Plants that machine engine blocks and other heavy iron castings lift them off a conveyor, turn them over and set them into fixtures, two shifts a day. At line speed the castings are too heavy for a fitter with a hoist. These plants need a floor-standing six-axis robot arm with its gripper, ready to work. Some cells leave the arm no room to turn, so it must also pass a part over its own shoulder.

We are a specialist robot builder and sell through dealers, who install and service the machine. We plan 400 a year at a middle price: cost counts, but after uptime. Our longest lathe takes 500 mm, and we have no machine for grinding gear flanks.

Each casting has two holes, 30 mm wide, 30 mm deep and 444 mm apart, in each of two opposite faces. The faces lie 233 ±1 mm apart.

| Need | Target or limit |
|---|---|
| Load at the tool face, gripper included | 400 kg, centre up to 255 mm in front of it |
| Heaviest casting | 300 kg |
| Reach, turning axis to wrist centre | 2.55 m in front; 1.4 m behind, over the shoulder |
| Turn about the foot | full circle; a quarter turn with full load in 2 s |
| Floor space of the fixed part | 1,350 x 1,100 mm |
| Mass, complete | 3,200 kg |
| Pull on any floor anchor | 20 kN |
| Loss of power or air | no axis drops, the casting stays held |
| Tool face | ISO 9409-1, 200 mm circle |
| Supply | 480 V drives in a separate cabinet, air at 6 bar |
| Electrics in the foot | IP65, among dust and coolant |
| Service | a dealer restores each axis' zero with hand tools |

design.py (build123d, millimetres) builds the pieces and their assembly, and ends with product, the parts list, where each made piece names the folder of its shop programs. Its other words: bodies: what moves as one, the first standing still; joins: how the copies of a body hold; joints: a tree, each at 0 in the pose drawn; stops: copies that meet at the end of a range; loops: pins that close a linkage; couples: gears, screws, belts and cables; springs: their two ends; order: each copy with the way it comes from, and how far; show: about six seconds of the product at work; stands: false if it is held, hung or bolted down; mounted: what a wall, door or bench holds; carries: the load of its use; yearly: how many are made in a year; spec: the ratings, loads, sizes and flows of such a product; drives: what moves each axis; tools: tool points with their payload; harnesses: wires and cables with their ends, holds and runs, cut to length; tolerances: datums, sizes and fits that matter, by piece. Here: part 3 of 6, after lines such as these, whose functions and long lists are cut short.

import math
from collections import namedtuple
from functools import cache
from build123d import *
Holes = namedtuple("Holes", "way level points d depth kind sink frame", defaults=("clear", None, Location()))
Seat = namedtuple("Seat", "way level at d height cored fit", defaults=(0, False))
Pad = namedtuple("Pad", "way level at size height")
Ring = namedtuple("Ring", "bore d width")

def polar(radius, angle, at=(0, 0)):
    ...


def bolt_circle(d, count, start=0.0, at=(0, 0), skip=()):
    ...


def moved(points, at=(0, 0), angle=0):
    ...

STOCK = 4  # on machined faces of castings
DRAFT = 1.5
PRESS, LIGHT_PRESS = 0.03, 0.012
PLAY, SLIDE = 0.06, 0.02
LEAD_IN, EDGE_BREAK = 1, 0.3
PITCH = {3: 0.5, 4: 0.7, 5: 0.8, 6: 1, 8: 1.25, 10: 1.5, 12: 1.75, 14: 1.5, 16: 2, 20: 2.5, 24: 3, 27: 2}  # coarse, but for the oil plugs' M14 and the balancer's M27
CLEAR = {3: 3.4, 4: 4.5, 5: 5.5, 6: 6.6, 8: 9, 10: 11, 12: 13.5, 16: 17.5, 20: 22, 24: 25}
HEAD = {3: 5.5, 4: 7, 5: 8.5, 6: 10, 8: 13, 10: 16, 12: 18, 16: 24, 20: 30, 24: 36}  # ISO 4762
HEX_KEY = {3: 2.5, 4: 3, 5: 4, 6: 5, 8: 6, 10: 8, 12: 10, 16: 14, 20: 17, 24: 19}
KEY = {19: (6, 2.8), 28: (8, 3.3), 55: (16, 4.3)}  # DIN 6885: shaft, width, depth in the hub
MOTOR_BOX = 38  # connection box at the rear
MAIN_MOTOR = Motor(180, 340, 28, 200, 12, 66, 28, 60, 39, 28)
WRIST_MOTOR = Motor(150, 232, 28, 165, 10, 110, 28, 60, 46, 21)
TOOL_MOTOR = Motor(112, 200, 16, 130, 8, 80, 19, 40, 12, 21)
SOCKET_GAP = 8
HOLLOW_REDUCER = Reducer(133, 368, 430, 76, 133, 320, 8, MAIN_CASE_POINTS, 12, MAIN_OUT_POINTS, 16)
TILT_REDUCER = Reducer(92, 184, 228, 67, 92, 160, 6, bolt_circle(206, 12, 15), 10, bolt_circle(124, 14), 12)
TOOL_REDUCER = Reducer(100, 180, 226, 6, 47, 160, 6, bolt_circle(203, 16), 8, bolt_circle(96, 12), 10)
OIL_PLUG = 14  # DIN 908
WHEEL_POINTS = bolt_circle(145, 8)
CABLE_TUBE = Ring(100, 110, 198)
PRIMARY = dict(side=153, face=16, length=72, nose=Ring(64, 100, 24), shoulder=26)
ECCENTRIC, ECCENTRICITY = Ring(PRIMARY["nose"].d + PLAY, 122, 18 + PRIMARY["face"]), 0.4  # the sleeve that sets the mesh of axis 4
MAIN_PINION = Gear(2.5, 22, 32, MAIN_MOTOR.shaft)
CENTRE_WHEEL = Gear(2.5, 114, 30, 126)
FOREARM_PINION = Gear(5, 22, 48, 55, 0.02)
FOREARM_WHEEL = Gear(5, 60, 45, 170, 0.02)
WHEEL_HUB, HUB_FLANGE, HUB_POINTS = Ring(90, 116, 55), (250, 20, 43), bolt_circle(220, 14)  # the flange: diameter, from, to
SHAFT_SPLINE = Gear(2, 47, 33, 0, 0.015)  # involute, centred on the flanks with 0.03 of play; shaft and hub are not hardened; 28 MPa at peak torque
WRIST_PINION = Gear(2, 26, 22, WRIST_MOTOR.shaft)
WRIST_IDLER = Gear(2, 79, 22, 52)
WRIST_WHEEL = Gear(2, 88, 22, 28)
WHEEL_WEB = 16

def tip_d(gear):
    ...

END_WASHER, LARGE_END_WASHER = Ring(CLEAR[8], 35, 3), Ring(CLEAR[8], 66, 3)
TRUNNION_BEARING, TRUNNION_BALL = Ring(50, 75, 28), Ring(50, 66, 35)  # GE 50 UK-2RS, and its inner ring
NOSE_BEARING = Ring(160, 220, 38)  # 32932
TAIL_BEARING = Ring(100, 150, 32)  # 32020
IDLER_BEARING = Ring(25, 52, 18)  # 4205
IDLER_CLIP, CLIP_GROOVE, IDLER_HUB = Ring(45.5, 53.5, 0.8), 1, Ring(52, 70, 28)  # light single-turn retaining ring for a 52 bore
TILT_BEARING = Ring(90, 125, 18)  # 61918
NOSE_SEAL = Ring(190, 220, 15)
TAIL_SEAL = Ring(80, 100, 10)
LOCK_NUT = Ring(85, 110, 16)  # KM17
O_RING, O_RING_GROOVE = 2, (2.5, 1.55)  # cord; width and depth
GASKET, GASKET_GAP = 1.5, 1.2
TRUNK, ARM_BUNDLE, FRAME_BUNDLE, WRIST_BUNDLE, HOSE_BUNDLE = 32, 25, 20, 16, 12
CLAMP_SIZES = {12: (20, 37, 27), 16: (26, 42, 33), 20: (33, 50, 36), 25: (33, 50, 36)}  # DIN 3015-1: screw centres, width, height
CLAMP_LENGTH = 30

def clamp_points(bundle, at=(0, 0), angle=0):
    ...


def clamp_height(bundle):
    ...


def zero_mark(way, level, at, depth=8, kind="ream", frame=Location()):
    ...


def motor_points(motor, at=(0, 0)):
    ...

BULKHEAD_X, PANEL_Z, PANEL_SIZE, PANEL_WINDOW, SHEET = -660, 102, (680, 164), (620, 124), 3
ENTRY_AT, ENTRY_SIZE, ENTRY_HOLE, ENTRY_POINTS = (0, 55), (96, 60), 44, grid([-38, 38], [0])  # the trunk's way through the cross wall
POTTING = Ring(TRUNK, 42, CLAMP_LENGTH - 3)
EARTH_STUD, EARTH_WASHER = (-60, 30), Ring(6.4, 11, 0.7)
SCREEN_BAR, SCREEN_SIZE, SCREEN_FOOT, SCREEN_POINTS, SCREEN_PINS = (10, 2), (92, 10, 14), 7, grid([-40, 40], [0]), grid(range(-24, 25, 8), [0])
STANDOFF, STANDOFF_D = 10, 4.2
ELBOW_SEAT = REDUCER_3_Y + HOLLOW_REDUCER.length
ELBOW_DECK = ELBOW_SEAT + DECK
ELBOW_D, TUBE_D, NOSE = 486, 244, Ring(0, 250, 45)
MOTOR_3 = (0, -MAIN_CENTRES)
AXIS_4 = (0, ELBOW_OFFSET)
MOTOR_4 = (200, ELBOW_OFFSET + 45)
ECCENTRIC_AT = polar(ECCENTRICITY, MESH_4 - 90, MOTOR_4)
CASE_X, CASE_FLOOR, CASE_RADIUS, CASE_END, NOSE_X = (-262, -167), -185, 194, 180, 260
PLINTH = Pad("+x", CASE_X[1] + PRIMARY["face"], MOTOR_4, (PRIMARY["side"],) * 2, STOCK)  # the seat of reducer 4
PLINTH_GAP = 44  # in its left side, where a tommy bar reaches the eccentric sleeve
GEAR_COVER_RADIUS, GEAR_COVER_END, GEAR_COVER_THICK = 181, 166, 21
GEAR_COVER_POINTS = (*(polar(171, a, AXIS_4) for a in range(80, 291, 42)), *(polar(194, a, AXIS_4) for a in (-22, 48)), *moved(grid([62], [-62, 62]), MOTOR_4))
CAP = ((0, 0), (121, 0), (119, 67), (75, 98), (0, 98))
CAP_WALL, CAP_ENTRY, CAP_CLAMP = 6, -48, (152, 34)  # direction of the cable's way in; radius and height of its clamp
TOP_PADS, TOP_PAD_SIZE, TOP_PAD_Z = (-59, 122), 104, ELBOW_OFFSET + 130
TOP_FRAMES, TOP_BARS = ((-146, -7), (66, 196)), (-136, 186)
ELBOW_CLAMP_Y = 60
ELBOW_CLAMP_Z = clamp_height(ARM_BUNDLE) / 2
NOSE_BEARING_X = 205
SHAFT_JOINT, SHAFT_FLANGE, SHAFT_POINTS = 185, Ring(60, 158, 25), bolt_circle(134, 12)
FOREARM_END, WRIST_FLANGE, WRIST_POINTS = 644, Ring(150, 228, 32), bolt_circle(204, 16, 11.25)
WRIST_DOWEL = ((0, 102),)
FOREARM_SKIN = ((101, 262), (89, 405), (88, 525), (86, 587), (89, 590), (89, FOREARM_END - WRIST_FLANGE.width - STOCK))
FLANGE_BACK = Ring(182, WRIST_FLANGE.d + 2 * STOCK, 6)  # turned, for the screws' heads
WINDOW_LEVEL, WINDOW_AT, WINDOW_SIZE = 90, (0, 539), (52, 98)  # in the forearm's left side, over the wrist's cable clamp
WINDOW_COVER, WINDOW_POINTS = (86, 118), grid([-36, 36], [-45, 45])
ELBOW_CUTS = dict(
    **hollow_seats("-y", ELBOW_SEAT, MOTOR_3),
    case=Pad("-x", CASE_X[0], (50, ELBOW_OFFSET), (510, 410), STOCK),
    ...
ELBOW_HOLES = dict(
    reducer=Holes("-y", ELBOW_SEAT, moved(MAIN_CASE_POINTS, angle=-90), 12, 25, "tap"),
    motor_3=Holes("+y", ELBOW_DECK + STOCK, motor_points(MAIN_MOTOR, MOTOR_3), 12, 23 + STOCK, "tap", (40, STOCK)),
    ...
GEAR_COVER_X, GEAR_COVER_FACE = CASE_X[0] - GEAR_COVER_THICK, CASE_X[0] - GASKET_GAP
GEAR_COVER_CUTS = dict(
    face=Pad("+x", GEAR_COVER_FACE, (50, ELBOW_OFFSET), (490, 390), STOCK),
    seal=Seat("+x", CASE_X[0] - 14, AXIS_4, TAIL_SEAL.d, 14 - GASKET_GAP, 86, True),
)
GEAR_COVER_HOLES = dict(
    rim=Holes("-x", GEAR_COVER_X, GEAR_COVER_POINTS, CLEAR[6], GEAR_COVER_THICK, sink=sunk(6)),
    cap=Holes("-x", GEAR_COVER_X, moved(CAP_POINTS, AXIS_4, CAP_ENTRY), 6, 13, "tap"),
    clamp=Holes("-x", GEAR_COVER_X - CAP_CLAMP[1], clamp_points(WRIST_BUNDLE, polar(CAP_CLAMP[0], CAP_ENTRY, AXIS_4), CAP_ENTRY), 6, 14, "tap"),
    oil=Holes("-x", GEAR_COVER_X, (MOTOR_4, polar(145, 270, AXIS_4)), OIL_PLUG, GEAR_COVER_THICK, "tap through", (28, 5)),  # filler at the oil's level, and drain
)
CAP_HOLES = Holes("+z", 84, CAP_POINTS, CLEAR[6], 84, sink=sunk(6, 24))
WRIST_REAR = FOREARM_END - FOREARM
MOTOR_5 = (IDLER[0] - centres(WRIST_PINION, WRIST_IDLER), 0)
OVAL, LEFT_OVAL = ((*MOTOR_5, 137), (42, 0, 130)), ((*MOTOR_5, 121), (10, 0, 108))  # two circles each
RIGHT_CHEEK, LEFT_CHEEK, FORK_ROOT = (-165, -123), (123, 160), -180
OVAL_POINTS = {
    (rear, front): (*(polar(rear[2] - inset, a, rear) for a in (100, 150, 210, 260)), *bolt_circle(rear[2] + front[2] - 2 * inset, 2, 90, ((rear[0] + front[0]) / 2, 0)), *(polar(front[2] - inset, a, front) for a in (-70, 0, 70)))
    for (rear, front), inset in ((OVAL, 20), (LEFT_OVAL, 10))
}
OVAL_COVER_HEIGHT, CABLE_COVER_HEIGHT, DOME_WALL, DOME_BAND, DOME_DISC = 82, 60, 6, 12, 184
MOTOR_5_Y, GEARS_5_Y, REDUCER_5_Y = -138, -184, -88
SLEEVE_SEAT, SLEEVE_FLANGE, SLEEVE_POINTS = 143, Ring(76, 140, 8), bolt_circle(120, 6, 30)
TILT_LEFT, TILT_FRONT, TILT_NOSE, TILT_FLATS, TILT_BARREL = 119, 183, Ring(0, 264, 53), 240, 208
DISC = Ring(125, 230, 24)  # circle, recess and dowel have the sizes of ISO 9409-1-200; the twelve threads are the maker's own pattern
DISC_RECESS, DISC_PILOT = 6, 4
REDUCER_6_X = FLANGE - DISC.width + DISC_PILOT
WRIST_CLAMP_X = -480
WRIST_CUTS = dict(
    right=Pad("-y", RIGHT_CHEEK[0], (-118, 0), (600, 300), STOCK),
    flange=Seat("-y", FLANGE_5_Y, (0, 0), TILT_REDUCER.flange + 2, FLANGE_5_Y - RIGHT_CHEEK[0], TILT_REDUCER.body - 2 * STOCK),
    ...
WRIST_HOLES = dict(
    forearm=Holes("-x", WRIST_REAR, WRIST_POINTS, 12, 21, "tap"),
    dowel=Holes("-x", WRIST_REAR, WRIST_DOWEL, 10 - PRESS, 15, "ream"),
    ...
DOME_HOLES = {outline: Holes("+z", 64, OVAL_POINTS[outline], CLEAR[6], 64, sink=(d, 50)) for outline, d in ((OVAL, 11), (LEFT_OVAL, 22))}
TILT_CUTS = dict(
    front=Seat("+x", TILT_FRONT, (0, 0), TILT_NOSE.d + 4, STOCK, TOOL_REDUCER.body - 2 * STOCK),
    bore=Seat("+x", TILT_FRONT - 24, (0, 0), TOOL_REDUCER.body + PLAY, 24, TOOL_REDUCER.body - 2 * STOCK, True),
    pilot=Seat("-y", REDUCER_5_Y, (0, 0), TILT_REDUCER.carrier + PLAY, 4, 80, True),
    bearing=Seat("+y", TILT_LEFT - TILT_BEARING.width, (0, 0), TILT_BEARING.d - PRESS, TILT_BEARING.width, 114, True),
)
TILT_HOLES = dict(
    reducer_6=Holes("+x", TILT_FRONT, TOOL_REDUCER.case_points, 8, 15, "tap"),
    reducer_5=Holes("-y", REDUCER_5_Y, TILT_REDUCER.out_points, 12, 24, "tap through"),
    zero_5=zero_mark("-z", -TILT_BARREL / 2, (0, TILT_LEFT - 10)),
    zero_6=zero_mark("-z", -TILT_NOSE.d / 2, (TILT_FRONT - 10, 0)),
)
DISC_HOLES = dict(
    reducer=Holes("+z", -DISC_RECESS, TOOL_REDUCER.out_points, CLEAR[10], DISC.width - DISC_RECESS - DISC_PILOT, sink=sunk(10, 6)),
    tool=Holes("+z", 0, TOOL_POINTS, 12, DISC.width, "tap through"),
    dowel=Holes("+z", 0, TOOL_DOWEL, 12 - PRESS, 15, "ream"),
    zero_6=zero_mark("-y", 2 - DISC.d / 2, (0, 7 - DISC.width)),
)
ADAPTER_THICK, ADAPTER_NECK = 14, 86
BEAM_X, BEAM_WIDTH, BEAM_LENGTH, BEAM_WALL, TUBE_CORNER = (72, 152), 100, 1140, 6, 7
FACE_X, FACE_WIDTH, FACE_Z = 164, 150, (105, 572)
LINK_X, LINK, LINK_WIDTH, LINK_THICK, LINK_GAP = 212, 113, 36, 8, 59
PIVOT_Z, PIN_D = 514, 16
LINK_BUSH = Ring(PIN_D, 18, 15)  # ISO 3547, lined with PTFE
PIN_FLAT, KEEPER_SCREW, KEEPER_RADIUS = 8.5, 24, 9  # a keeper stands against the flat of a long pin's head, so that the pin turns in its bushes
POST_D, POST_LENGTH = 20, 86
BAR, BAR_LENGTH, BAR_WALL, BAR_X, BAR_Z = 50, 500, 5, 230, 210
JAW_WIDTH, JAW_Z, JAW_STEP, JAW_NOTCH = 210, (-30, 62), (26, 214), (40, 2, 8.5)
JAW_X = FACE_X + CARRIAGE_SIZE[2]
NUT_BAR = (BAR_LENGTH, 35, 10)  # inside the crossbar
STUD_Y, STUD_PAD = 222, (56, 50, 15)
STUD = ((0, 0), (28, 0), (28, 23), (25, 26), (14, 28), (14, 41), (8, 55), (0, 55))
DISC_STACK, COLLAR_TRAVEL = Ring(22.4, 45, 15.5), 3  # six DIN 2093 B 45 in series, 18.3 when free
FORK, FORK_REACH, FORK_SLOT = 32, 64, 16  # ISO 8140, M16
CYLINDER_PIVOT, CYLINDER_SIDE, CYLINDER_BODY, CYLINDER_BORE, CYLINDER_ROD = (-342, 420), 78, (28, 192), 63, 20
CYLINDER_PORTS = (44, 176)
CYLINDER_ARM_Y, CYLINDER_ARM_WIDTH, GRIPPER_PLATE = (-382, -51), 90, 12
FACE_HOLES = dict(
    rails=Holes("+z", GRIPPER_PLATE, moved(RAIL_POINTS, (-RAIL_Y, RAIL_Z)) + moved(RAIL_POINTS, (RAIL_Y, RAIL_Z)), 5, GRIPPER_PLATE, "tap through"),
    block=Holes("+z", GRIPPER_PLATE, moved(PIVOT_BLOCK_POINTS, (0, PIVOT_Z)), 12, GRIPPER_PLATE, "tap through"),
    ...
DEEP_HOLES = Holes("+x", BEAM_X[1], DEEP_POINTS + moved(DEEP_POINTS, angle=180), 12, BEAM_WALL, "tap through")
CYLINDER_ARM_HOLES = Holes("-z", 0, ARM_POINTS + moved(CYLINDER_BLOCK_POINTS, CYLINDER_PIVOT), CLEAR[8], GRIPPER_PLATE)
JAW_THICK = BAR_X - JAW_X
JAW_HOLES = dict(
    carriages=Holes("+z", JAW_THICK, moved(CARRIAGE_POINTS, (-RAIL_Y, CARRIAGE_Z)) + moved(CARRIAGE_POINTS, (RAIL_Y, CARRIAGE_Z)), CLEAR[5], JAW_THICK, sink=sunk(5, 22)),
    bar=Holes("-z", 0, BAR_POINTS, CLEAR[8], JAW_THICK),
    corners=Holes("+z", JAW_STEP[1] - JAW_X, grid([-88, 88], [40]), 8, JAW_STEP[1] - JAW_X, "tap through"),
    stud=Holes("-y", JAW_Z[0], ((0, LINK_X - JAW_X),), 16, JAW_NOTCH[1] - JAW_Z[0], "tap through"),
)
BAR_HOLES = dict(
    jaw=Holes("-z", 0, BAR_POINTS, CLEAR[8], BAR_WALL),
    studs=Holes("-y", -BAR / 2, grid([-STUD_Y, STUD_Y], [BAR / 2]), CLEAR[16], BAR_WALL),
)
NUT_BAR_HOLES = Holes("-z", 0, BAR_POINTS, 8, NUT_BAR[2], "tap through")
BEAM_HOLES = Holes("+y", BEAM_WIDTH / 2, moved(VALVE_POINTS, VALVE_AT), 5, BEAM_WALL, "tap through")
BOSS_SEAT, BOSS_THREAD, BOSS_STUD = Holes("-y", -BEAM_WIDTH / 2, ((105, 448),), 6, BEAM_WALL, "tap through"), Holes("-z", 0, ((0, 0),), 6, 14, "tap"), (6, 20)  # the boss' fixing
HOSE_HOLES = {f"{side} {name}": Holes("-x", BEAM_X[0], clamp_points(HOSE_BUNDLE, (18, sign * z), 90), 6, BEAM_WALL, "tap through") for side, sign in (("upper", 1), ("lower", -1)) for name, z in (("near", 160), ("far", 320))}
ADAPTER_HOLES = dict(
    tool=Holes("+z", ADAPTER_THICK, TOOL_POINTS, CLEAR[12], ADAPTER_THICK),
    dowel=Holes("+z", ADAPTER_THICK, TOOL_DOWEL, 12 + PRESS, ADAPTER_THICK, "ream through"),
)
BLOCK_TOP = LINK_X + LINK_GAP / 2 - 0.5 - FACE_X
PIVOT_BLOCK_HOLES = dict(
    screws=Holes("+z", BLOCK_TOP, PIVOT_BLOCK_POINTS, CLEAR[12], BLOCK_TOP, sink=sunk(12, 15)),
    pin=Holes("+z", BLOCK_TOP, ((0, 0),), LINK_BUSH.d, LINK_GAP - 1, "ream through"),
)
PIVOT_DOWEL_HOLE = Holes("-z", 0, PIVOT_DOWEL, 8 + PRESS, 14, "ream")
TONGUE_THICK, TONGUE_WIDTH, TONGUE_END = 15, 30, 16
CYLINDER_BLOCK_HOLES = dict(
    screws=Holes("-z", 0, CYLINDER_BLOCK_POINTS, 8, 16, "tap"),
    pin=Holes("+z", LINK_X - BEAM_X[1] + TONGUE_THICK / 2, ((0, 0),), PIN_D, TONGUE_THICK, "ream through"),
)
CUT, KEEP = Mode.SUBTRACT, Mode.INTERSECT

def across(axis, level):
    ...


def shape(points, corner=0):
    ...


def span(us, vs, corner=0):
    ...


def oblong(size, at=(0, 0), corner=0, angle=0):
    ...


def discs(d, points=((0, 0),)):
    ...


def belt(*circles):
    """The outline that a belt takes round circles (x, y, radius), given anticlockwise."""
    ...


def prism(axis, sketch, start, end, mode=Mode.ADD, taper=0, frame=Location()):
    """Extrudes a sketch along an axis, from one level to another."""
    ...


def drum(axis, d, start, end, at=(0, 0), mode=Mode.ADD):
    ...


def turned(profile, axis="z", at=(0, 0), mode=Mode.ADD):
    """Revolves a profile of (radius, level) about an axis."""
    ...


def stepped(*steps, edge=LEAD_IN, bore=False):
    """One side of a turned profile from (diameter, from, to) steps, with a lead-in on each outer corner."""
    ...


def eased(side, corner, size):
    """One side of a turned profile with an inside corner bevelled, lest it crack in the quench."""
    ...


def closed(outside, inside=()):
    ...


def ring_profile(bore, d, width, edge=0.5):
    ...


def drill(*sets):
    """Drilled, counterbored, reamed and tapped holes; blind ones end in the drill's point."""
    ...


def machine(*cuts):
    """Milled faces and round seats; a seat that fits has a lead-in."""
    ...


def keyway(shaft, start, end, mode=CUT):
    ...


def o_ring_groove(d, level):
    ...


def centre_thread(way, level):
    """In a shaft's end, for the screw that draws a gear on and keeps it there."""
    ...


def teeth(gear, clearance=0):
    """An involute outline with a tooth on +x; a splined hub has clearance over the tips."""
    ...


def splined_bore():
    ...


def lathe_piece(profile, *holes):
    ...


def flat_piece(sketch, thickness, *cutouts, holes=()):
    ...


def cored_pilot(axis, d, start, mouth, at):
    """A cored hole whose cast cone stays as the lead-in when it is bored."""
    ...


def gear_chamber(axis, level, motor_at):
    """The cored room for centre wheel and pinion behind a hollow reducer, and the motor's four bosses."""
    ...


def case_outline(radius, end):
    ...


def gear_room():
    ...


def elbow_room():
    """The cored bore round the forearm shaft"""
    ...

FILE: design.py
@cache
def elbow_casting():
    with BuildSketch() as saddle:
        Circle(ELBOW_D / 2)
        add(span((CASE_X[1] - 4, 0), (0, ELBOW_D / 2)))
        add(span((-300, 300), (-300, 85)), mode=CUT)
    with BuildPart() as groove:  # evens out the wall behind the reducer's screws
        prism("y", discs(446) - discs(340), ELBOW_SEAT + 39, -90)
        drum("x", TUBE_D + 6, -300, 300, AXIS_4, CUT)
        drum("x", 2 * CASE_RADIUS + 6, -300, CASE_X[1] + 1, AXIS_4, CUT)
        prism("y", oblong((196, 196), MOTOR_3), -200, 0, CUT)
    with BuildPart() as elbow:
        drum("y", ELBOW_D, ELBOW_SEAT - STOCK, ELBOW_DECK - 2)
        prism("y", saddle.sketch, ELBOW_SEAT - STOCK, -70)
        prism("y", oblong((190, 190), MOTOR_3, 24), ELBOW_DECK - 42, ELBOW_DECK - 2)
        drum("x", TUBE_D, CASE_X[1] - 5, NOSE_X - 5, AXIS_4)
        drum("x", NOSE.d, NOSE_X - NOSE.width, NOSE_X + STOCK, AXIS_4)
        prism("x", shape(moved(((-122, 31), (-110, 93), (-54, 114), (-54, 31)), AXIS_4)), NOSE_X - NOSE.width - 2, NOSE_X - 2)  # calibration pad
        prism("x", case_outline(CASE_RADIUS, CASE_END), CASE_X[0] - STOCK, CASE_X[1] - 2)
        prism("x", oblong((84, 24), (88, 339), angle=-14), CASE_X[0] + 4, CASE_X[0] + 26)  # lug, field and ribs on the gear case
        prism("x", oblong((114, 12), (143, 328), angle=-14), CASE_X[0] + 24, CASE_X[1] - 15)
        for at in ((203, 312), (232, 305)):
            prism("x", oblong((12, 18), at, angle=-14), CASE_X[0] + 2, CASE_X[1] - 4)
        prism("z", shape(((CASE_X[1] - 4, 0), (CASE_X[1] - 4, 118), (-148, 118), (0, 60), (0, 0))), TOP_PAD_Z - 40, TOP_PAD_Z - 14)  # rib, narrow enough for the plinth's cutter
        for x, ends, bar in zip(TOP_PADS, TOP_FRAMES, TOP_BARS):
            prism("z", span(ends, (-74, 74), 12), TOP_PAD_Z - 45, TOP_PAD_Z - 6)
            prism("z", oblong((TOP_PAD_SIZE - 2, TOP_PAD_SIZE), (x, 0), 10), TOP_PAD_Z - 10, TOP_PAD_Z)
            prism("z", belt((bar, -50, 14), (bar, 50, 14)), TOP_PAD_Z - 40, TOP_PAD_Z + 3)
        drum("z", 40, 225, TOP_PAD_Z - 22, (-28, -88))
        prism("z", oblong((76, 44), (0, ELBOW_CLAMP_Y), 8), ELBOW_CLAMP_Z, 90)  # boss for the cable clamp
        # stop lugs of axis 3
        prism("y", shape((polar(220, 20), polar(264, 22), polar(258, 32), polar(220, 37))), -256, ELBOW_SEAT + 8)
        prism("y", shape((polar(230, 27), polar(268, 29), polar(266, 42), polar(236, 48))), ELBOW_SEAT + 2, -105)
        add(elbow_room(), mode=CUT)
        add(groove.part, mode=CUT)
        gear_chamber("y", ELBOW_SEAT, MOTOR_3)
        prism("x", gear_room(), CASE_X[0] - 5, CASE_FLOOR, CUT)
        prism("x", oblong(PLINTH.size, MOTOR_4, 14), CASE_X[1] - 2, PLINTH.level + STOCK)
        prism("x", oblong((60, PRIMARY["side"] - 8), (MOTOR_4[0] - 80, MOTOR_4[1] - 4)), CASE_X[1] - 2, PLINTH.level - 3)  # runs the plinth into the tube
        prism("x", oblong((60, PLINTH_GAP), (MOTOR_4[0] + 70, MOTOR_4[1])), CASE_X[1] - 2, PLINTH.level + STOCK, CUT)
        cored_pilot("x", ECCENTRIC.d, CASE_FLOOR - 1, PLINTH.level, ECCENTRIC_AT)
        drum("x", ECCENTRIC.d + 2 * LEAD_IN, PLINTH.level, PLINTH.level + STOCK, ECCENTRIC_AT, CUT)
    return elbow.part


def make_elbow_housing():
    with BuildPart() as elbow:
        add(elbow_casting())
        machine(*ELBOW_CUTS.values())
        drill(*ELBOW_HOLES.values())
    return elbow.part


@cache
def gear_cover_casting():
    with BuildPart() as cover:
        prism("x", case_outline(GEAR_COVER_RADIUS, GEAR_COVER_END), GEAR_COVER_FACE + STOCK, GEAR_COVER_X, taper=DRAFT)
        prism("x", oblong((38, 62), polar(CAP_CLAMP[0], CAP_ENTRY, AXIS_4), 8, CAP_ENTRY), GEAR_COVER_X, GEAR_COVER_X - CAP_CLAMP[1], taper=DRAFT)
        drum("x", 86, GEAR_COVER_X - 1, CASE_X[0] + 5, AXIS_4, CUT)
    return cover.part


def make_gear_cover():
    with BuildPart() as cover:
        add(gear_cover_casting())
        machine(*GEAR_COVER_CUTS.values())
        drill(*GEAR_COVER_HOLES.values())
    return cover.part


def make_gear_gasket():
    return flat_piece(case_outline(GEAR_COVER_RADIUS - 1, GEAR_COVER_END - 2), GASKET, gear_room(), discs(CLEAR[6], GEAR_COVER_POINTS))


def screw_boss(at, middle, radius, height):
    """Takes a drafted boss, which runs out to the wall, from the room under a cover."""
    outer = polar(40, math.degrees(math.atan2(at[1] - middle[1], at[0] - middle[0])), at)
    prism("z", belt((*at, radius), (*outer, radius + 6)), -6, height, CUT, -DRAFT)


CAP_FACE = Pad("-z", 0, (0, 0), (260, 260), STOCK)


@cache
def cable_cap_room():
    (_, _), (foot, _), (waist, knee), (crown, height), _ = CAP
    with BuildPart() as room:
        turned(((0, -5), (foot - CAP_WALL, -5), (waist - CAP_WALL, knee - 3), (crown - 2, height - CAP_WALL), (0, height - CAP_WALL)))
        for at in CAP_HOLES.points:
            screw_boss(at, (0, 0), 9, height)
    return room.part


@cache
def cable_cap_casting():
    with BuildPart() as cap:
        turned(((0, -STOCK), (CAP[1][0], -STOCK), *CAP[2:]))
        add(cable_cap_room(), mode=CUT)
        prism("x", shape(((-20, -30), (20, -30), (16, 68), (-16, 68)), 12), 90, 130, CUT)
    return cap.part


def make_cable_cap():
    with BuildPart() as cap:
        add(cable_cap_casting())
        machine(CAP_FACE)
        drill(CAP_HOLES)
    return cap.part


WHEEL_4_X = CASE_FLOOR - WHEEL_HUB.width
NUT_X = WHEEL_4_X - LOCK_NUT.width
NUT_THREAD = (NUT_X - 2, WHEEL_4_X + 3)  # runs on under the hub, so that the nut always reaches the bearings
THREAD_RELIEF = Ring(0, LOCK_NUT.bore - 3, 4)
SPLINE_X = (NUT_THREAD[1] + THREAD_RELIEF.width, NUT_THREAD[1] + THREAD_RELIEF.width + SHAFT_SPLINE.width)
SPLINE_RELIEF = 88  # where the hob runs out
SHAFT_SPIGOT, SHAFT_O_RING = 104 - PLAY, SHAFT_JOINT + 3
FOREARM_SHAFT = (
    stepped((TAIL_SEAL.bore, GEAR_COVER_X, NUT_THREAD[0]), (LOCK_NUT.bore, *NUT_THREAD), (THREAD_RELIEF.d, NUT_THREAD[1], SPLINE_X[0]), (tip_d(SHAFT_SPLINE), *SPLINE_X), (SPLINE_RELIEF, SPLINE_X[1], CASE_FLOOR + 1),
            (TAIL_BEARING.bore - 0.02, CASE_FLOOR + 1, -145), (108, -145, SHAFT_JOINT - SHAFT_FLANGE.width), (SHAFT_FLANGE.d, SHAFT_JOINT - SHAFT_FLANGE.width, SHAFT_JOINT), (SHAFT_SPIGOT, SHAFT_JOINT, SHAFT_JOINT + 6)),
    stepped((SHAFT_FLANGE.bore, GEAR_COVER_X, SHAFT_JOINT + 6), edge=4, bore=True),
)
SHAFT_HOLES = Holes("-z", SHAFT_JOINT - SHAFT_FLANGE.width, SHAFT_POINTS, CLEAR[12], SHAFT_FLANGE.width)
ECCENTRIC_BLANK = ring_profile(ECCENTRIC.bore - 4, ECCENTRIC.d, ECCENTRIC.width)
ECCENTRIC_BORE = Seat("-z", ECCENTRIC.width + 0.5, (ECCENTRICITY, 0), ECCENTRIC.bore, ECCENTRIC.width + 0.5, ECCENTRIC.bore - 5, True)
ECCENTRIC_HOLES = [Holes("+x", ECCENTRIC.d / 2, ((0, ECCENTRIC.width - 9),), 5, 6, "ream", None, Rot(0, 0, 22.5 * k)) for k in range(16)]  # for a tommy bar
ECCENTRIC_O_RING = 3.5


def make_eccentric_sleeve():
    """Turned from outside, through the gap in the plinth, with both gears in mesh; then its set screw and the reducer's screws are tightened"""
    with BuildPart() as sleeve:
        turned(closed(*ECCENTRIC_BLANK))
        o_ring_groove(ECCENTRIC.d, ECCENTRIC_O_RING)
        machine(ECCENTRIC_BORE)
        drill(*ECCENTRIC_HOLES)
    return sleeve.part


def make_forearm_shaft():
    """Screwed to the forearm, as the lathe takes 500 mm"""
    with BuildPart() as shaft:
        turned(closed(*FOREARM_SHAFT))
        prism("z", discs(SHAFT_FLANGE.d) - teeth(SHAFT_SPLINE, 0.3), *SPLINE_X, CUT)
        o_ring_groove(SHAFT_SPIGOT, SHAFT_O_RING)
        drill(SHAFT_HOLES)
    return shaft.part


FOREARM_HOLES = dict(
    shaft=Holes("-z", SHAFT_JOINT, SHAFT_POINTS, 12, 24, "tap"),
    wrist=Holes("-z", FOREARM_END - WRIST_FLANGE.width, WRIST_POINTS, CLEAR[12], WRIST_FLANGE.width),
    dowel=Holes("+z", FOREARM_END, WRIST_DOWEL, 10 + PRESS, 17, "ream"),
    window=Holes("+x", WINDOW_LEVEL, moved(WINDOW_POINTS, WINDOW_AT), 5, 12, "tap"),
    zero_4=zero_mark("-y", -100.5, (0, NOSE_X + 14)),
    rim=zero_mark("+x", WRIST_FLANGE.d / 2, (0, FOREARM_END - WRIST_FLANGE.width / 2), 4, frame=Rot(0, 0, 137)),
)
FOREARM_CORE = ((48, SHAFT_JOINT - STOCK), (48, 215), (60, 226), (62, 245), (78, 270), (71, 400), (71, FOREARM_END + STOCK))
SHAFT_RECESS = stepped((104, SHAFT_JOINT, SHAFT_JOINT + 8), bore=True)[:2] + ((52, SHAFT_JOINT + 8),)
WRIST_RECESS = (((WRIST_FLANGE.bore + PLAY) / 2, FOREARM_END - 10),) + stepped((WRIST_FLANGE.bore + PLAY, FOREARM_END - 10, FOREARM_END), bore=True)[2:]
JOURNAL = stepped((NOSE_BEARING.bore + PRESS, SHAFT_JOINT, NOSE_BEARING_X + NOSE_BEARING.width), (NOSE_SEAL.bore, NOSE_BEARING_X + NOSE_BEARING.width, 262), (210, 262, 263))[:-4]


@cache
def forearm_casting():
    rim, rear, front = FLANGE_BACK.d / 2, FOREARM_CORE[0][1], FOREARM_CORE[-1][1]
    with BuildPart() as forearm:
        turned(closed((FOREARM_CORE[0], (84, rear), (84, 236), (99, 239), (99, 261), *FOREARM_SKIN, (rim, FOREARM_SKIN[-1][1] + 2), (rim, front), FOREARM_CORE[-1])))
        prism("y", shape(((0, rear), (125, rear + 2.5), (125, front - 2.5), (0, front), (-125, front - 2.5), (-125, rear + 2.5))), -125, 125, KEEP)  # draft from the parting
        for side in (-1, 1):  # flats along both sides
            prism("y", shape(((side * 94, 263), (side * 82, 405), (side * 82, 525), (side * 87, 586), (side * 110, 586), (side * 110, 263))), -60, 60, CUT)
        prism("x", span((-WINDOW_COVER[0] / 2 - 1, WINDOW_COVER[0] / 2 + 1), (WINDOW_AT[1] - WINDOW_COVER[1] / 2 - 1, FOREARM_END - 10), 6), WINDOW_LEVEL, 60, taper=-3)
        turned(closed(FOREARM_CORE), mode=CUT)
        prism("x", oblong(WINDOW_SIZE, WINDOW_AT, 10), WINDOW_LEVEL, 55, CUT, DRAFT)
    return forearm.part


def make_forearm():
    with BuildPart() as forearm:
        add(forearm_casting())
        turned(((0, 170), (0, SHAFT_RECESS[-1][1]), *SHAFT_RECESS[::-1], *JOURNAL, (120, 262), (120, 170)), mode=CUT)
        rim = WRIST_FLANGE.d / 2
        turned(((0, 660), (0, WRIST_RECESS[0][1]), *WRIST_RECESS, (rim - 1, FOREARM_END), (rim, FOREARM_END - 1), (rim, 600), (130, 600), (130, 660)), mode=CUT)
        back = FOREARM_END - WRIST_FLANGE.width
        prism("z", discs(FLANGE_BACK.d) - discs(FLANGE_BACK.bore), back - FLANGE_BACK.width, back, CUT)
        drill(*FOREARM_HOLES.values())
    return forearm.part


def make_forearm_hatch():
    return flat_piece(oblong(WINDOW_COVER, corner=5), 2, discs(CLEAR[5], WINDOW_POINTS))


# ================================================================ wrist
def oval(outline, inset=0, share=1):
    return belt(*((x, z, (r - inset) * share) for x, z, r in outline))


WRIST_SPIGOT = Ring(116, WRIST_FLANGE.bore - 0.1, 7)


@cache
def wrist_room():
    """Room for motor 5, and the cable's way from the forearm to the left cheek"""
    with BuildSketch() as bay:
        add(discs(204, (MOTOR_5,)))
        add(span((FORK_ROOT - 13, 0), (-200, 200)), mode=CUT)
    with BuildPart() as room:
        prism("y", bay.sketch, MOTOR_5_Y - 2, LEFT_CHEEK[1] + 5)
        prism("y", oval(LEFT_OVAL, 20), SLEEVE_SEAT + STOCK, LEFT_CHEEK[1] + 5)
        drum("x", WRIST_SPIGOT.bore, WRIST_REAR - 10, -340)
    return room.part

@cache
def wrist_casting():
    with BuildPart() as wrist:
        prism("y", oval(OVAL), RIGHT_CHEEK[0] - STOCK, RIGHT_CHEEK[0] + 14)  # rim
        prism("y", oval(OVAL, 2), RIGHT_CHEEK[0], -110)
        prism("y", oblong((18, 2 * OVAL[0][2] + 12), (-254, 0)), RIGHT_CHEEK[0] + 6, -110)  # rib
        loft([across("y", -110) * oval(OVAL, 5), across("y", 100) * oval(LEFT_OVAL)], ruled=True)
        prism("y", oval(LEFT_OVAL), 100, LEFT_CHEEK[1] + STOCK)
        prism("z", span((FORK_ROOT, 250), (RIGHT_CHEEK[1], LEFT_CHEEK[0]), 12), -200, 200, CUT)
        for side in (-1, 1):  # the back is hollowed toward its middle line
            prism("x", shape(((-105, side * 138), (-20, side * 124), (80, side * 126), (80, side * 138))), -400, -150, CUT)
        rim = WRIST_FLANGE.d / 2
        turned(((0, WRIST_REAR - WRIST_SPIGOT.width), (rim, WRIST_REAR - WRIST_SPIGOT.width), (rim, -375), (108, -310), (0, -310)), "x")
        prism("x", shape(((-64, 88), (-33, 117), (45, 117), (74, 84))), WRIST_REAR + 7, -305)  # facets and boss on the neck
        drum("z", 24, 80, 114, (-356, -100))
        prism("y", span((FORK_ROOT - 4, FORK_ROOT + 14), (106, 117)), -80, 70)  # ledge over the damper
        add(wrist_room(), mode=CUT)
        top = WRIST_HOLES["clamp"].level
        prism("y", shape(((WRIST_CLAMP_X - 18, -30), (-440, -30), (-422, -50), (-412, -50), (-412, -62), (-390, -62), (-390, 62), (-412, 62), (-412, 50), (-422, 50), (-440, 30), (WRIST_CLAMP_X - 18, 30))), top - 14, top)  # tongue for the clamp
        prism("y", discs(30, motor_points(WRIST_MOTOR, MOTOR_5)), MOTOR_5_Y - 4, MOTOR_5_Y + STOCK)
        cored_pilot("y", WRIST_MOTOR.pilot, -180, MOTOR_5_Y - 2, MOTOR_5)
        drum("y", TILT_REDUCER.body - 2 * STOCK, -180, 0, mode=CUT)
        drum("y", 88, 0, 180, mode=CUT)
    return wrist.part


def make_wrist_housing():
    with BuildPart() as wrist:
        add(wrist_casting())
        machine(*WRIST_CUTS.values())
        r, tip = WRIST_SPIGOT.d / 2, WRIST_REAR - WRIST_SPIGOT.width
        turned(((r - LEAD_IN, tip), (r, tip + LEAD_IN), (r, WRIST_REAR), (120, WRIST_REAR), (120, tip)), "x", mode=CUT)
        drill(*WRIST_HOLES.values())
    return wrist.part


def dome(outline, height, wall, mode=Mode.ADD):
    """An oval dome on a drafted band."""
    prism("z", oval(outline, wall), -STOCK - bool(wall), DOME_BAND, mode, 2)
    rise = height - DOME_BAND - wall
    angles = (0, 16, 32, 48, 62, 74, 84)
    loft([Plane.XY.offset(DOME_BAND + rise * math.sin(math.radians(a))) * oval(outline, wall + 2, math.cos(math.radians(a)) ** 0.85 * (1 - a / 1500)) for a in angles], mode=mode)


@cache
def dome_room(outline, height):
    with BuildPart() as room:
        dome(outline, height, DOME_WALL)
        for at in OVAL_POINTS[outline]:
            middle = (min(max(at[0], outline[0][0]), outline[1][0]), 0)
            screw_boss(at, middle, DOME_HOLES[outline].sink[0] / 2 + 4.5, height)
    return room.part


@cache
def dome_casting(outline, height):
    with BuildPart() as cover:
        if outline == OVAL:  # a round field stands out over axis 5
            dome(outline, height + 1, -1)
            prism("z", discs(DOME_DISC + 6), 20, 100, KEEP, 4)
        dome(outline, height, 0)
        add(dome_room(outline, height), mode=CUT)
    return cover.part


DOME_FACE = Pad("-z", 0, (-118, 0), (600, 300), STOCK)


def dome_cover(outline, height):
    with BuildPart() as cover:
        add(dome_casting(outline, height))
        machine(DOME_FACE)
        drill(DOME_HOLES[outline])
    return cover.part


def make_oval_cover():
    return dome_cover(OVAL, OVAL_COVER_HEIGHT)


def make_oval_gasket():
    return flat_piece(oval(OVAL, 0.5), GASKET, oval(OVAL, 11) - discs(26, OVAL_POINTS[OVAL]), discs(CLEAR[6], OVAL_POINTS[OVAL]))


def make_cable_cover():
    return dome_cover(LEFT_OVAL, CABLE_COVER_HEIGHT)


@cache
def tilt_room():
    """Room for motor 6 and its reducer"""
    with BuildPart() as room:
        prism("x", span((-64, 76), (-69, 69), 3), -76, 125)
        turned(((0, 100), (TOOL_REDUCER.body / 2 + 3, 112), (TOOL_REDUCER.body / 2 + 3, TILT_FRONT - 23), (TOOL_REDUCER.body / 2 - STOCK, TILT_FRONT - 22), (TOOL_REDUCER.body / 2 - STOCK, 190), (0, 190)), "x")
        drum("y", 114, 0, 125)
        drum("y", 80, -100, 0)
    return room.part


@cache
def tilt_casting():
    rear = TILT_FRONT - TILT_NOSE.width
    with BuildPart() as tilt:
        turned(((0, -112), (62, -112), (98, -92), (106, -40), (108, 60), (119, 101), (123, 103), (124, rear - 6), (TILT_NOSE.d / 2, rear), (TILT_NOSE.d / 2, TILT_FRONT + STOCK), (0, TILT_FRONT + STOCK)), "x")
        drum("y", TILT_BARREL, -100, TILT_LEFT)
        prism("z", oblong((44, 56), (-8, 4), 12), 95, 111)
        prism("x", oblong((16, 28), polar(TILT_NOSE.d / 2 - 3, 143), angle=143), rear + 8, TILT_FRONT - 10)  # calibration pad
        prism("x", oblong((TILT_FLATS, 300)), -150, 200, KEEP)
        drum("y", TILT_BARREL + 4, -130, REDUCER_5_Y - 4, mode=CUT)
        add(tilt_room(), mode=CUT)
    return tilt.part


def make_tilt_housing():
    with BuildPart() as tilt:
        add(tilt_casting())
        machine(*TILT_CUTS.values())
        drill(*TILT_HOLES.values())
    return tilt.part


SLEEVE_TIP = TILT_LEFT - TILT_BEARING.width - SLEEVE_SEAT
SUPPORT_SLEEVE = (
    stepped((TILT_BEARING.bore - 0.02, SLEEVE_TIP, TILT_LEFT - SLEEVE_SEAT), (98, TILT_LEFT - SLEEVE_SEAT, 0), (SLEEVE_FLANGE.d, 0, SLEEVE_FLANGE.width)),
    stepped((SLEEVE_FLANGE.bore, SLEEVE_TIP, SLEEVE_FLANGE.width), edge=3, bore=True),
)
SLEEVE_HOLES = Holes("+z", SLEEVE_FLANGE.width, SLEEVE_POINTS, CLEAR[6], SLEEVE_FLANGE.width)
IDLER_LIFT = RIGHT_CHEEK[0] - GEARS_5_Y + WRIST_IDLER.width - IDLER_BEARING.width
IDLER_AXLE = (stepped((25 + 1.5 * PRESS, -24, 0), (32, 0, IDLER_LIFT), (IDLER_BEARING.bore + LIGHT_PRESS, IDLER_LIFT, IDLER_LIFT + IDLER_BEARING.width)),)
IDLER_THREAD = centre_thread("+z", IDLER_LIFT + IDLER_BEARING.width)
TURNING_DISC = (
    stepped((DISC.d - 4, -DISC.width, -10), (DISC.d, -10, 0)),
    stepped((TOOL_REDUCER.carrier + PLAY, -DISC.width, DISC_PILOT - DISC.width), (60, DISC_PILOT - DISC.width, -DISC_RECESS), (DISC.bore, -DISC_RECESS, 0), bore=True),
)
CABLE_TUBE_PROFILE = (stepped((CABLE_TUBE.d, 0, CABLE_TUBE.width)), stepped((CABLE_TUBE.bore, 0, CABLE_TUBE.width), edge=2, bore=True))


def make_support_sleeve():
    return lathe_piece(SUPPORT_SLEEVE, SLEEVE_HOLES)


def make_idler_axle():
    return lathe_piece(IDLER_AXLE, IDLER_THREAD)


def make_turning_disc():
    return lathe_piece(TURNING_DISC, *DISC_HOLES.values())


def make_cable_tube():
    return lathe_piece(CABLE_TUBE_PROFILE)


# ================================================================ gears
def gear_blank(gear, *bores, hub=()):
    outside = ((tip_d(gear) / 2, 0), (tip_d(gear) / 2, gear.width), *hub)
    return outside, stepped(*(bores or [(gear.bore - LIGHT_PRESS, 0, gear.width)]), edge=0.5, bore=True)


def pinion_blank(gear, motor):
    """With a recess for the end washer, down to the end of the motor's shaft."""
    recess = motor.collar + gear.width - motor.shaft_length
    return gear_blank(gear, (END_WASHER.d + 1, 0, recess), (gear.bore - LIGHT_PRESS, recess, gear.width))


def rim_blank(gear, recess, seat):
    """With a recess for the hub's flange."""
    outside, inside = gear_blank(gear, (gear.bore, 0, seat), (recess, seat, gear.width))
    return outside, eased(inside, (recess / 2, seat), 1.5)


GEAR_BLANKS = {
    MAIN_PINION: pinion_blank(MAIN_PINION, MAIN_MOTOR),
    CENTRE_WHEEL: gear_blank(CENTRE_WHEEL, (CENTRE_WHEEL.bore + 0.04, 0, WHEEL_WEB), (250, WHEEL_WEB, CENTRE_WHEEL.width)),
    FOREARM_PINION: gear_blank(FOREARM_PINION, (FOREARM_PINION.bore - 2 * PRESS, 0, FOREARM_PINION.width)),
    FOREARM_WHEEL: rim_blank(FOREARM_WHEEL, HUB_FLANGE[0] + 4, HUB_FLANGE[1]),
    WRIST_PINION: pinion_blank(WRIST_PINION, WRIST_MOTOR),
    WRIST_IDLER: gear_blank(WRIST_IDLER, (46, 0, WRIST_IDLER.width - IDLER_BEARING.width), (WRIST_IDLER.bore - 0.02, WRIST_IDLER.width - IDLER_BEARING.width, IDLER_HUB.width), hub=((IDLER_HUB.d / 2, WRIST_IDLER.width), (IDLER_HUB.d / 2, IDLER_HUB.width))),
    WRIST_WHEEL: gear_blank(WRIST_WHEEL),
}
WHEEL_HOLES = Holes("+z", WHEEL_WEB, WHEEL_POINTS, CLEAR[8], WHEEL_WEB)
RIM_HOLES = Holes("-z", 0, HUB_POINTS, CLEAR[12], HUB_FLANGE[1])
HUB_HOLES = Holes("-z", HUB_FLANGE[1], HUB_POINTS, 12, HUB_FLANGE[2] - HUB_FLANGE[1], "tap through")
HUB_SPIGOT = FOREARM_WHEEL.bore - PLAY / 2
HUB_PROFILE = (  # its recess lets it follow the tail bearing's cone over the journal
    stepped((HUB_SPIGOT, 0, HUB_FLANGE[1]), HUB_FLANGE, (WHEEL_HUB.d, HUB_FLANGE[2], WHEEL_HUB.width)),
    stepped((WHEEL_HUB.bore, 0, WHEEL_HUB.width - 4), (TAIL_BEARING.bore + 2, WHEEL_HUB.width - 4, WHEEL_HUB.width), edge=0.5, bore=True),
)


def spur_gear(gear, *holes):
    outside, inside = GEAR_BLANKS[gear]
    with BuildPart() as wheel:
        prism("z", teeth(gear), 0, gear.width)
        if outside[-1][1] > gear.width:
            drum("z", 2 * outside[-1][0], gear.width, outside[-1][1])
        turned(closed(inside), mode=CUT)
        if gear.bore in KEY:
            keyway(gear.bore, 0, outside[-1][1])
        if gear is WRIST_IDLER:
            drum("z", IDLER_CLIP.d, gear.width, gear.width + CLIP_GROOVE, mode=CUT)
        drill(*holes)
    return wheel.part


def make_end_washer():
    return flat_piece(discs(END_WASHER.d), END_WASHER.width, discs(END_WASHER.bore))


def make_large_end_washer():
    return flat_piece(discs(LARGE_END_WASHER.d), LARGE_END_WASHER.width, discs(LARGE_END_WASHER.bore))


def make_main_pinion():
    return spur_gear(MAIN_PINION)


def make_centre_wheel():
    return spur_gear(CENTRE_WHEEL, WHEEL_HOLES)


def make_forearm_pinion():
    return spur_gear(FOREARM_PINION)


def make_forearm_wheel():
    """A hardened rim with ground bore and seat. It is lapped with its pinion, as the shop has no machine to grind flanks"""
    return spur_gear(FOREARM_WHEEL, RIM_HOLES)


def make_wheel_hub():
    with BuildPart() as hub:
        turned(closed(*HUB_PROFILE))
        prism("z", splined_bore(), 0, WHEEL_HUB.width, CUT)
        drill(HUB_HOLES)
    return hub.part


def make_wrist_pinion():
    return spur_gear(WRIST_PINION)


def make_wrist_idler():
    return spur_gear(WRIST_IDLER)


def make_wrist_wheel():
    return spur_gear(WRIST_WHEEL)


# ================================================================ gripper
ADAPTER = (
    stepped((DISC.bore - PLAY, -5, 0), (DISC.d, 0, ADAPTER_THICK), (ADAPTER_NECK, ADAPTER_THICK, BEAM_X[0])),
    stepped((116, -5, 0), (60, 0, BEAM_X[0]), edge=0.5, bore=True),
)
BEAM_DEPTH = BEAM_X[1] - BEAM_X[0]
BEAM_BOSS = (stepped((50, 0, 10), (42, 10, 36)),)
PAD_HOLE = Holes("+z", STUD_PAD[2], ((0, 0),), 12, STUD_PAD[2], "tap through")
LINK_HOLES = Holes("+z", LINK_THICK, ((0, 0), (LINK, 0)), PIN_D, LINK_THICK, "ream through")
INNER_LINK_HOLES = LINK_HOLES._replace(level=TONGUE_THICK, d=LINK_BUSH.d, depth=TONGUE_THICK)
KEEPER_HOLES = Holes("+z", LINK_THICK, ((KEEPER_SCREW, 0), (LINK - KEEPER_SCREW, 0)), 6, LINK_THICK, "tap through")
CLIP = Ring(12, 23, 1.3)  # DIN 6799
LINK_SPAN = LINK_GAP + 2 * LINK_THICK


def threaded_end(d, length):
    """A thread from -length, with its relief under the shoulder at 0."""
    root = d / 2 - 0.75 * PITCH[d]
    return (root, -length), (d / 2, d / 2 - root - length), (d / 2, -3), (root, -3), (root, 0)


def pin_profile(grip):
    r, groove = (PIN_D - PLAY) / 2, -grip - 0.2 - CLIP.width
    return (((r - 1, groove - 4), (r, groove - 3), (r, groove), (CLIP.bore / 2, groove), (CLIP.bore / 2, -grip - 0.15), (r, -grip - 0.15), (r, 0), (11, 0), (11, 3), (10, 4)),)


STUD_THREAD, POST_THREAD = (12, STUD_PAD[2] + 3), (12, GRIPPER_PLATE + BEAM_WALL)
STUD_PROFILE = ((*threaded_end(*STUD_THREAD), *STUD[1:-1]),)
STEM_D, STEM_TOP = 22, STUD[4][1]
SPRING_STUD = ((*threaded_end(*STUD_THREAD), (STEM_D / 2, 0), (STEM_D / 2, STEM_TOP), *STUD[4:-1]),)
SPRING_COLLAR = (stepped((2 * STUD[1][0], COLLAR_TRAVEL, STEM_TOP), edge=2), stepped((DISC_STACK.d + 1, COLLAR_TRAVEL, DISC_STACK.width), (STEM_D + 0.1, DISC_STACK.width, STEM_TOP), edge=0.5, bore=True))
SPRING_STUD_HOLE = Holes("+x", STUD[4][0], ((0, STEM_TOP + 7),), 6, 2 * STUD[4][0])
POST_PROFILE = ((*threaded_end(*POST_THREAD), (POST_D / 2, 0), (POST_D / 2, POST_LENGTH - 1), (POST_D / 2 - 1, POST_LENGTH)),)
LONG_PIN, SHORT_PIN = pin_profile(LINK_SPAN), pin_profile(FORK)
KNEE_SPACER = ring_profile(PIN_D + 0.5, 24, (LINK_GAP - FORK) / 2 - 0.2)
STUD_HOLE = Holes("+x", STUD[1][0], ((0, 14),), 8, 2 * STUD[1][0])  # for a tommy bar
POST_HOLES = Holes("+x", POST_D / 2, ((0, 30),), 5, POST_D), Holes("+z", POST_LENGTH, ((0, 0),), 8, 10, "tap")


def make_adapter():
    return lathe_piece(ADAPTER, *ADAPTER_HOLES.values())


def make_beam():
    with BuildPart() as beam:
        at = (sum(BEAM_X) / 2, 0)
        prism("z", oblong((BEAM_DEPTH, BEAM_WIDTH), at, TUBE_CORNER), -BEAM_LENGTH / 2, BEAM_LENGTH / 2)
        prism("z", oblong((BEAM_DEPTH - 2 * BEAM_WALL, BEAM_WIDTH - 2 * BEAM_WALL), at, TUBE_CORNER - BEAM_WALL), -BEAM_LENGTH / 2, BEAM_LENGTH / 2, CUT)
        drill(BEAM_HOLES, BOSS_SEAT, DEEP_HOLES, *HOSE_HOLES.values())
    return beam.part


def make_beam_cap():
    return flat_piece(oblong((BEAM_DEPTH - 1, BEAM_WIDTH - 1), corner=TUBE_CORNER), SHEET)


def face_outline():
    return span((-FACE_WIDTH / 2, FACE_WIDTH / 2), FACE_Z, 8)


def make_face_plate():
    return flat_piece(face_outline(), GRIPPER_PLATE, holes=FACE_HOLES.values())


def cylinder_arm_outline():
    z, half = CYLINDER_PIVOT[1], CYLINDER_ARM_WIDTH / 2
    return span(CYLINDER_ARM_Y, (z - half, z + half), 6)


def make_cylinder_arm():
    z = CYLINDER_PIVOT[1]
    ports = belt((CYLINDER_PIVOT[0] + CYLINDER_PORTS[0], z, 22), (CYLINDER_PIVOT[0] + CYLINDER_PORTS[1], z - 3, 24))
    return flat_piece(cylinder_arm_outline(), GRIPPER_PLATE, ports, holes=[CYLINDER_ARM_HOLES])


CYLINDER_BLOCK = ((-38, -20), 60, 74)  # upright from the pivot, width, height
PIVOT_BLOCK = (52, (-18, 58), 24)  # width, ends, start of the foot


def make_cylinder_block():
    upright, width, height = CYLINDER_BLOCK
    top = CYLINDER_BLOCK_HOLES["pin"].level
    with BuildPart() as block:
        prism("z", span(upright, (-width / 2, width / 2)), 0, height)
        prism("x", span((-TONGUE_WIDTH / 2, TONGUE_WIDTH / 2), (top - TONGUE_THICK, top)), upright[1], TONGUE_END)
        drill(*CYLINDER_BLOCK_HOLES.values())
    return block.part


def make_pivot_block():
    width, ends, foot = PIVOT_BLOCK
    with BuildPart() as block:
        prism("z", span((-width / 2, width / 2), ends), 0, BLOCK_TOP)
        prism("z", span((-width, width), (ends[0], foot)), 0, BLOCK_TOP - LINK_GAP + 1, CUT)
        drill(*PIVOT_BLOCK_HOLES.values(), PIVOT_DOWEL_HOLE)
    return block.part


def make_outer_link():
    return flat_piece(belt((0, 0, LINK_WIDTH / 2), (LINK, 0, LINK_WIDTH / 2)), LINK_THICK, holes=[LINK_HOLES, KEEPER_HOLES])


def inner_link_outline():
    return belt((0, 0, TONGUE_WIDTH / 2), (LINK, 0, TONGUE_WIDTH / 2))


def make_inner_link():
    return flat_piece(inner_link_outline(), TONGUE_THICK, holes=[INNER_LINK_HOLES])


def make_long_pin():
    with BuildPart() as pin:
        turned(closed(*LONG_PIN))
        prism("z", span((PIN_FLAT, PIN_D), (-PIN_D, PIN_D)), 0, PIN_D, CUT)
    return pin.part


def make_pin_keeper():
    with BuildSketch(mode=Mode.PRIVATE) as outline:
        add(span((PIN_FLAT + 0.3, KEEPER_SCREW), (-KEEPER_RADIUS, KEEPER_RADIUS)))
        add(discs(2 * KEEPER_RADIUS, [(KEEPER_SCREW, 0)]))
    return flat_piece(outline.sketch, SHEET, discs(CLEAR[6], [(KEEPER_SCREW, 0)]))


def make_short_pin():
    return lathe_piece(SHORT_PIN)


def make_knee_spacer():
    return lathe_piece(KNEE_SPACER)


def make_stop_post():
    return lathe_piece(POST_PROFILE, *POST_HOLES)


def make_contact_stud():
    return lathe_piece(STUD_PROFILE, STUD_HOLE)


def make_spring_stud():
    return lathe_piece(SPRING_STUD, SPRING_STUD_HOLE)


def make_spring_collar():
    return lathe_piece(SPRING_COLLAR)


def make_beam_boss():
    return lathe_piece(BEAM_BOSS, BOSS_THREAD)


def make_jaw_plate():
    with BuildPart() as jaw:
        prism("z", span((-JAW_WIDTH / 2, JAW_WIDTH / 2), JAW_Z), 0, JAW_THICK)
        prism("z", span((-JAW_WIDTH, JAW_WIDTH), (JAW_STEP[0], JAW_Z[1])), JAW_STEP[1] - JAW_X, JAW_THICK, CUT)
        prism("z", span((-JAW_NOTCH[0] / 2, JAW_NOTCH[0] / 2), (JAW_NOTCH[1], 100), JAW_NOTCH[2]), 0, JAW_THICK, CUT)
        drill(*JAW_HOLES.values())
    return jaw.part


def make_crossbar():
    with BuildPart() as bar:
        prism("x", oblong((BAR, BAR), (0, BAR / 2), TUBE_CORNER), -BAR_LENGTH / 2, BAR_LENGTH / 2)
        prism("x", oblong((BAR - 2 * BAR_WALL,) * 2, (0, BAR / 2), TUBE_CORNER - BAR_WALL), -BAR_LENGTH / 2, BAR_LENGTH / 2, CUT)
        drill(*BAR_HOLES.values())
    return bar.part


def make_nut_bar():
    return flat_piece(oblong(NUT_BAR), NUT_BAR[2], holes=[NUT_BAR_HOLES])


def make_bar_cap():
    return flat_piece(oblong((BAR - 1, BAR - 1), corner=TUBE_CORNER), SHEET)


def make_stud_pad():
    return flat_piece(oblong(STUD_PAD, corner=3), STUD_PAD[2], holes=[PAD_HOLE])


# ================================================================ bought parts
def socket_screw(d, length):
    with BuildPart() as screw:
        turned(((0, -length), (d / 2 - 0.6, -length), (d / 2, 0.6 - length), (d / 2, 0), (HEAD[d] / 2, 0), (HEAD[d] / 2, 0.9 * d), (0.44 * HEAD[d], d), (0, d)))
        prism("z", hexagon(HEX_KEY[d]), 0.45 * d, d, CUT)
    return screw.part


def hexagon(flats):
    return shape(bolt_circle(flats / math.cos(math.pi / 6), 6))


def hex_nut(d, flats, height):
    return flat_piece(hexagon(flats), height, discs(d))


def plain_ring(ring):
    return lathe_piece(ring_profile(*ring))


def link_bush():
    return lathe_piece(ring_profile(*LINK_BUSH, edge=0.3))


def dowel(d, length):
    return lathe_piece((stepped((d, 0, length), edge=d / 10),))


def threaded_rod(d, length):
    return lathe_piece((stepped((d, -length, 0)),))


def standoff():
    return flat_piece(discs(STANDOFF_D), STANDOFF, discs(3))


def toothed_washer():
    return flat_piece(discs(EARTH_WASHER.d), EARTH_WASHER.width, discs(EARTH_WASHER.bore), discs(1.8, bolt_circle(EARTH_WASHER.d, 8)))


def e_clip():
    return flat_piece(discs(CLIP.d), CLIP.width, discs(CLIP.bore), span((0, CLIP.d), (-5.2, 5.2)))


def lock_nut():
    return flat_piece(discs(LOCK_NUT.d), LOCK_NUT.width, discs(LOCK_NUT.bore), *(oblong((8, 8), at) for at in bolt_circle(LOCK_NUT.d, 4)))


def diamond_pin(d, length, land):
    """Relieved to two lands on x, so that the pins' spacing need not be exact."""
    with BuildPart() as pin:
        add(dowel(d, length))
        for side in (-1, 1):
            prism("z", shape(((-d / 2, side * 2), (0, side * 0.35 * d), (d / 2, side * 2), (d / 2, side * d), (-d / 2, side * d))), length - land, length, CUT)
    return pin.part


def socket_stud(d, length):
    with BuildPart() as stud:
        turned(closed(stepped((d, -length, 0), edge=0.6)))
        prism("z", hexagon(d / 2), -d / 2, 0, CUT)
    return stud.part


def circlip():
    return flat_piece(discs(IDLER_CLIP.d), IDLER_CLIP.width, discs(IDLER_CLIP.bore), span((0, IDLER_CLIP.d), (-4, 4)))


def grease_nipple():
    with BuildPart() as nipple:
        turned(closed(stepped((6, -5.5, 0), (4, 0, 5.5), (6.5, 5.5, 9))))
        prism("z", hexagon(7), 0, 3)
    return nipple.part


def trunnion_ball():
    with BuildPart() as ball:
        Sphere(TRUNNION_BALL.d / 2)
        drum("z", TRUNNION_BEARING.d, -TRUNNION_BALL.width / 2, TRUNNION_BALL.width / 2, mode=KEEP)
        drum("z", TRUNNION_BALL.bore, -TRUNNION_BALL.width, TRUNNION_BALL.width, mode=CUT)
    return ball.part


def trunnion_race():
    with BuildPart() as race:
        turned(closed(stepped((TRUNNION_BEARING.d, -TRUNNION_BEARING.width / 2, TRUNNION_BEARING.width / 2))))
        Sphere((TRUNNION_BALL.d + PLAY) / 2, mode=CUT)
    return race.part


def cable_entry():
    with BuildPart() as cup:
        prism("z", oblong(ENTRY_SIZE, corner=6), 0, CLAMP_LENGTH)
        drum("z", TRUNK + 2, 0, CLAMP_LENGTH, mode=CUT)
        drum("z", POTTING.d, CLAMP_LENGTH - POTTING.width, CLAMP_LENGTH, mode=CUT)
        prism("z", discs(CLEAR[6], ENTRY_POINTS), 0, CLAMP_LENGTH, CUT)
    return cup.part


def potting():
    return flat_piece(discs(POTTING.d - PLAY), POTTING.width, discs(POTTING.bore))


def screen_bar():
    length, width, height = SCREEN_SIZE
    with BuildPart() as bar:
        prism("z", oblong(SCREEN_SIZE), 0, SCREEN_FOOT)
        prism("z", oblong((length - 30, width)), 0, height)
        prism("z", discs(3.5, SCREEN_PINS), 4, height, CUT)
        prism("z", discs(CLEAR[4], SCREEN_POINTS), 0, SCREEN_FOOT, CUT)
    return bar.part


def oil_plug():
    with BuildPart() as plug:
        turned(closed(stepped((OIL_PLUG, -12, 0), (19, 0, 4), edge=0.6)))
        prism("z", hexagon(6), -3, 4, CUT)
    return plug.part


def damper(size):
    return lathe_piece((stepped((size.bore, -1.25 * size.bore, 0), (size.d, 0, size.width)),))


def o_ring(d):
    """For the groove of a spigot of that diameter."""
    with BuildPart() as ring:
        Torus(d / 2 - O_RING_GROOVE[1] + O_RING / 2, O_RING / 2)
    return ring.part


def face_o_ring(d):
    with BuildPart() as ring:
        Torus(d / 2, O_RING / 2)
    return ring.part


MOTOR_O_RING, REDUCER_O_RING, CARRIER_O_RING, PRIMARY_O_RING, TILT_O_RING = -5, HOLLOW_REDUCER.length + 3, 3, -10, 52  # levels of the grooves


def raceway(ring, gap):
    middle, rise, w = (ring.bore + ring.d) / 4 + gap, (ring.d - ring.bore) / 9, ring.width
    return (middle, 0), (middle, w / 5 - gap), (middle + rise, w / 5 - gap), (middle + rise, 0.8 * w + gap), (middle, 0.8 * w + gap), (middle, w)


def bearing_inner(ring):
    """The inner ring with its row of rollers"""
    return lathe_piece((raceway(ring, 0), ring_profile(*ring, edge=1)[1]))


def bearing_outer(ring):
    return lathe_piece((ring_profile(*ring, edge=1)[0], raceway(ring, 0.03)))


def cable_clamp(bundle):
    height = clamp_height(bundle)
    with BuildPart() as clamp:
        prism("z", oblong((CLAMP_LENGTH, CLAMP_SIZES[bundle][1]), corner=4), 0, height)
        drum("x", bundle, -CLAMP_LENGTH, CLAMP_LENGTH, (0, height / 2), CUT)
        prism("z", discs(CLEAR[6], clamp_points(bundle)), 0, height, CUT)
    return clamp.part


def motor_rooms(motor):
    """Where stator, brake and resolver lie in a motor: diameter, from, to."""
    end = motor.length - (0 if motor is TOOL_MOTOR else MOTOR_BOX)
    return dict(stator=(0.76 * motor.side, 28, end - 76), brake=(0.66 * motor.side, end - 66, end - 32), resolver=(52, end - 28, end - 8))


def motor_sockets(motor):
    """The mouths of the power and the resolver socket, whose plugs come out toward +x."""
    half = (motor.plug + SOCKET_GAP) / 2
    if motor is TOOL_MOTOR:
        return [(motor.side / 2 + 6, side * half, REDUCER_6_X - TOOL_REDUCER.length) for side in (1, -1)]
    return [(-motor.side / 2 + 34, side * half, motor.length - MOTOR_BOX / 2) for side in (1, -1)]
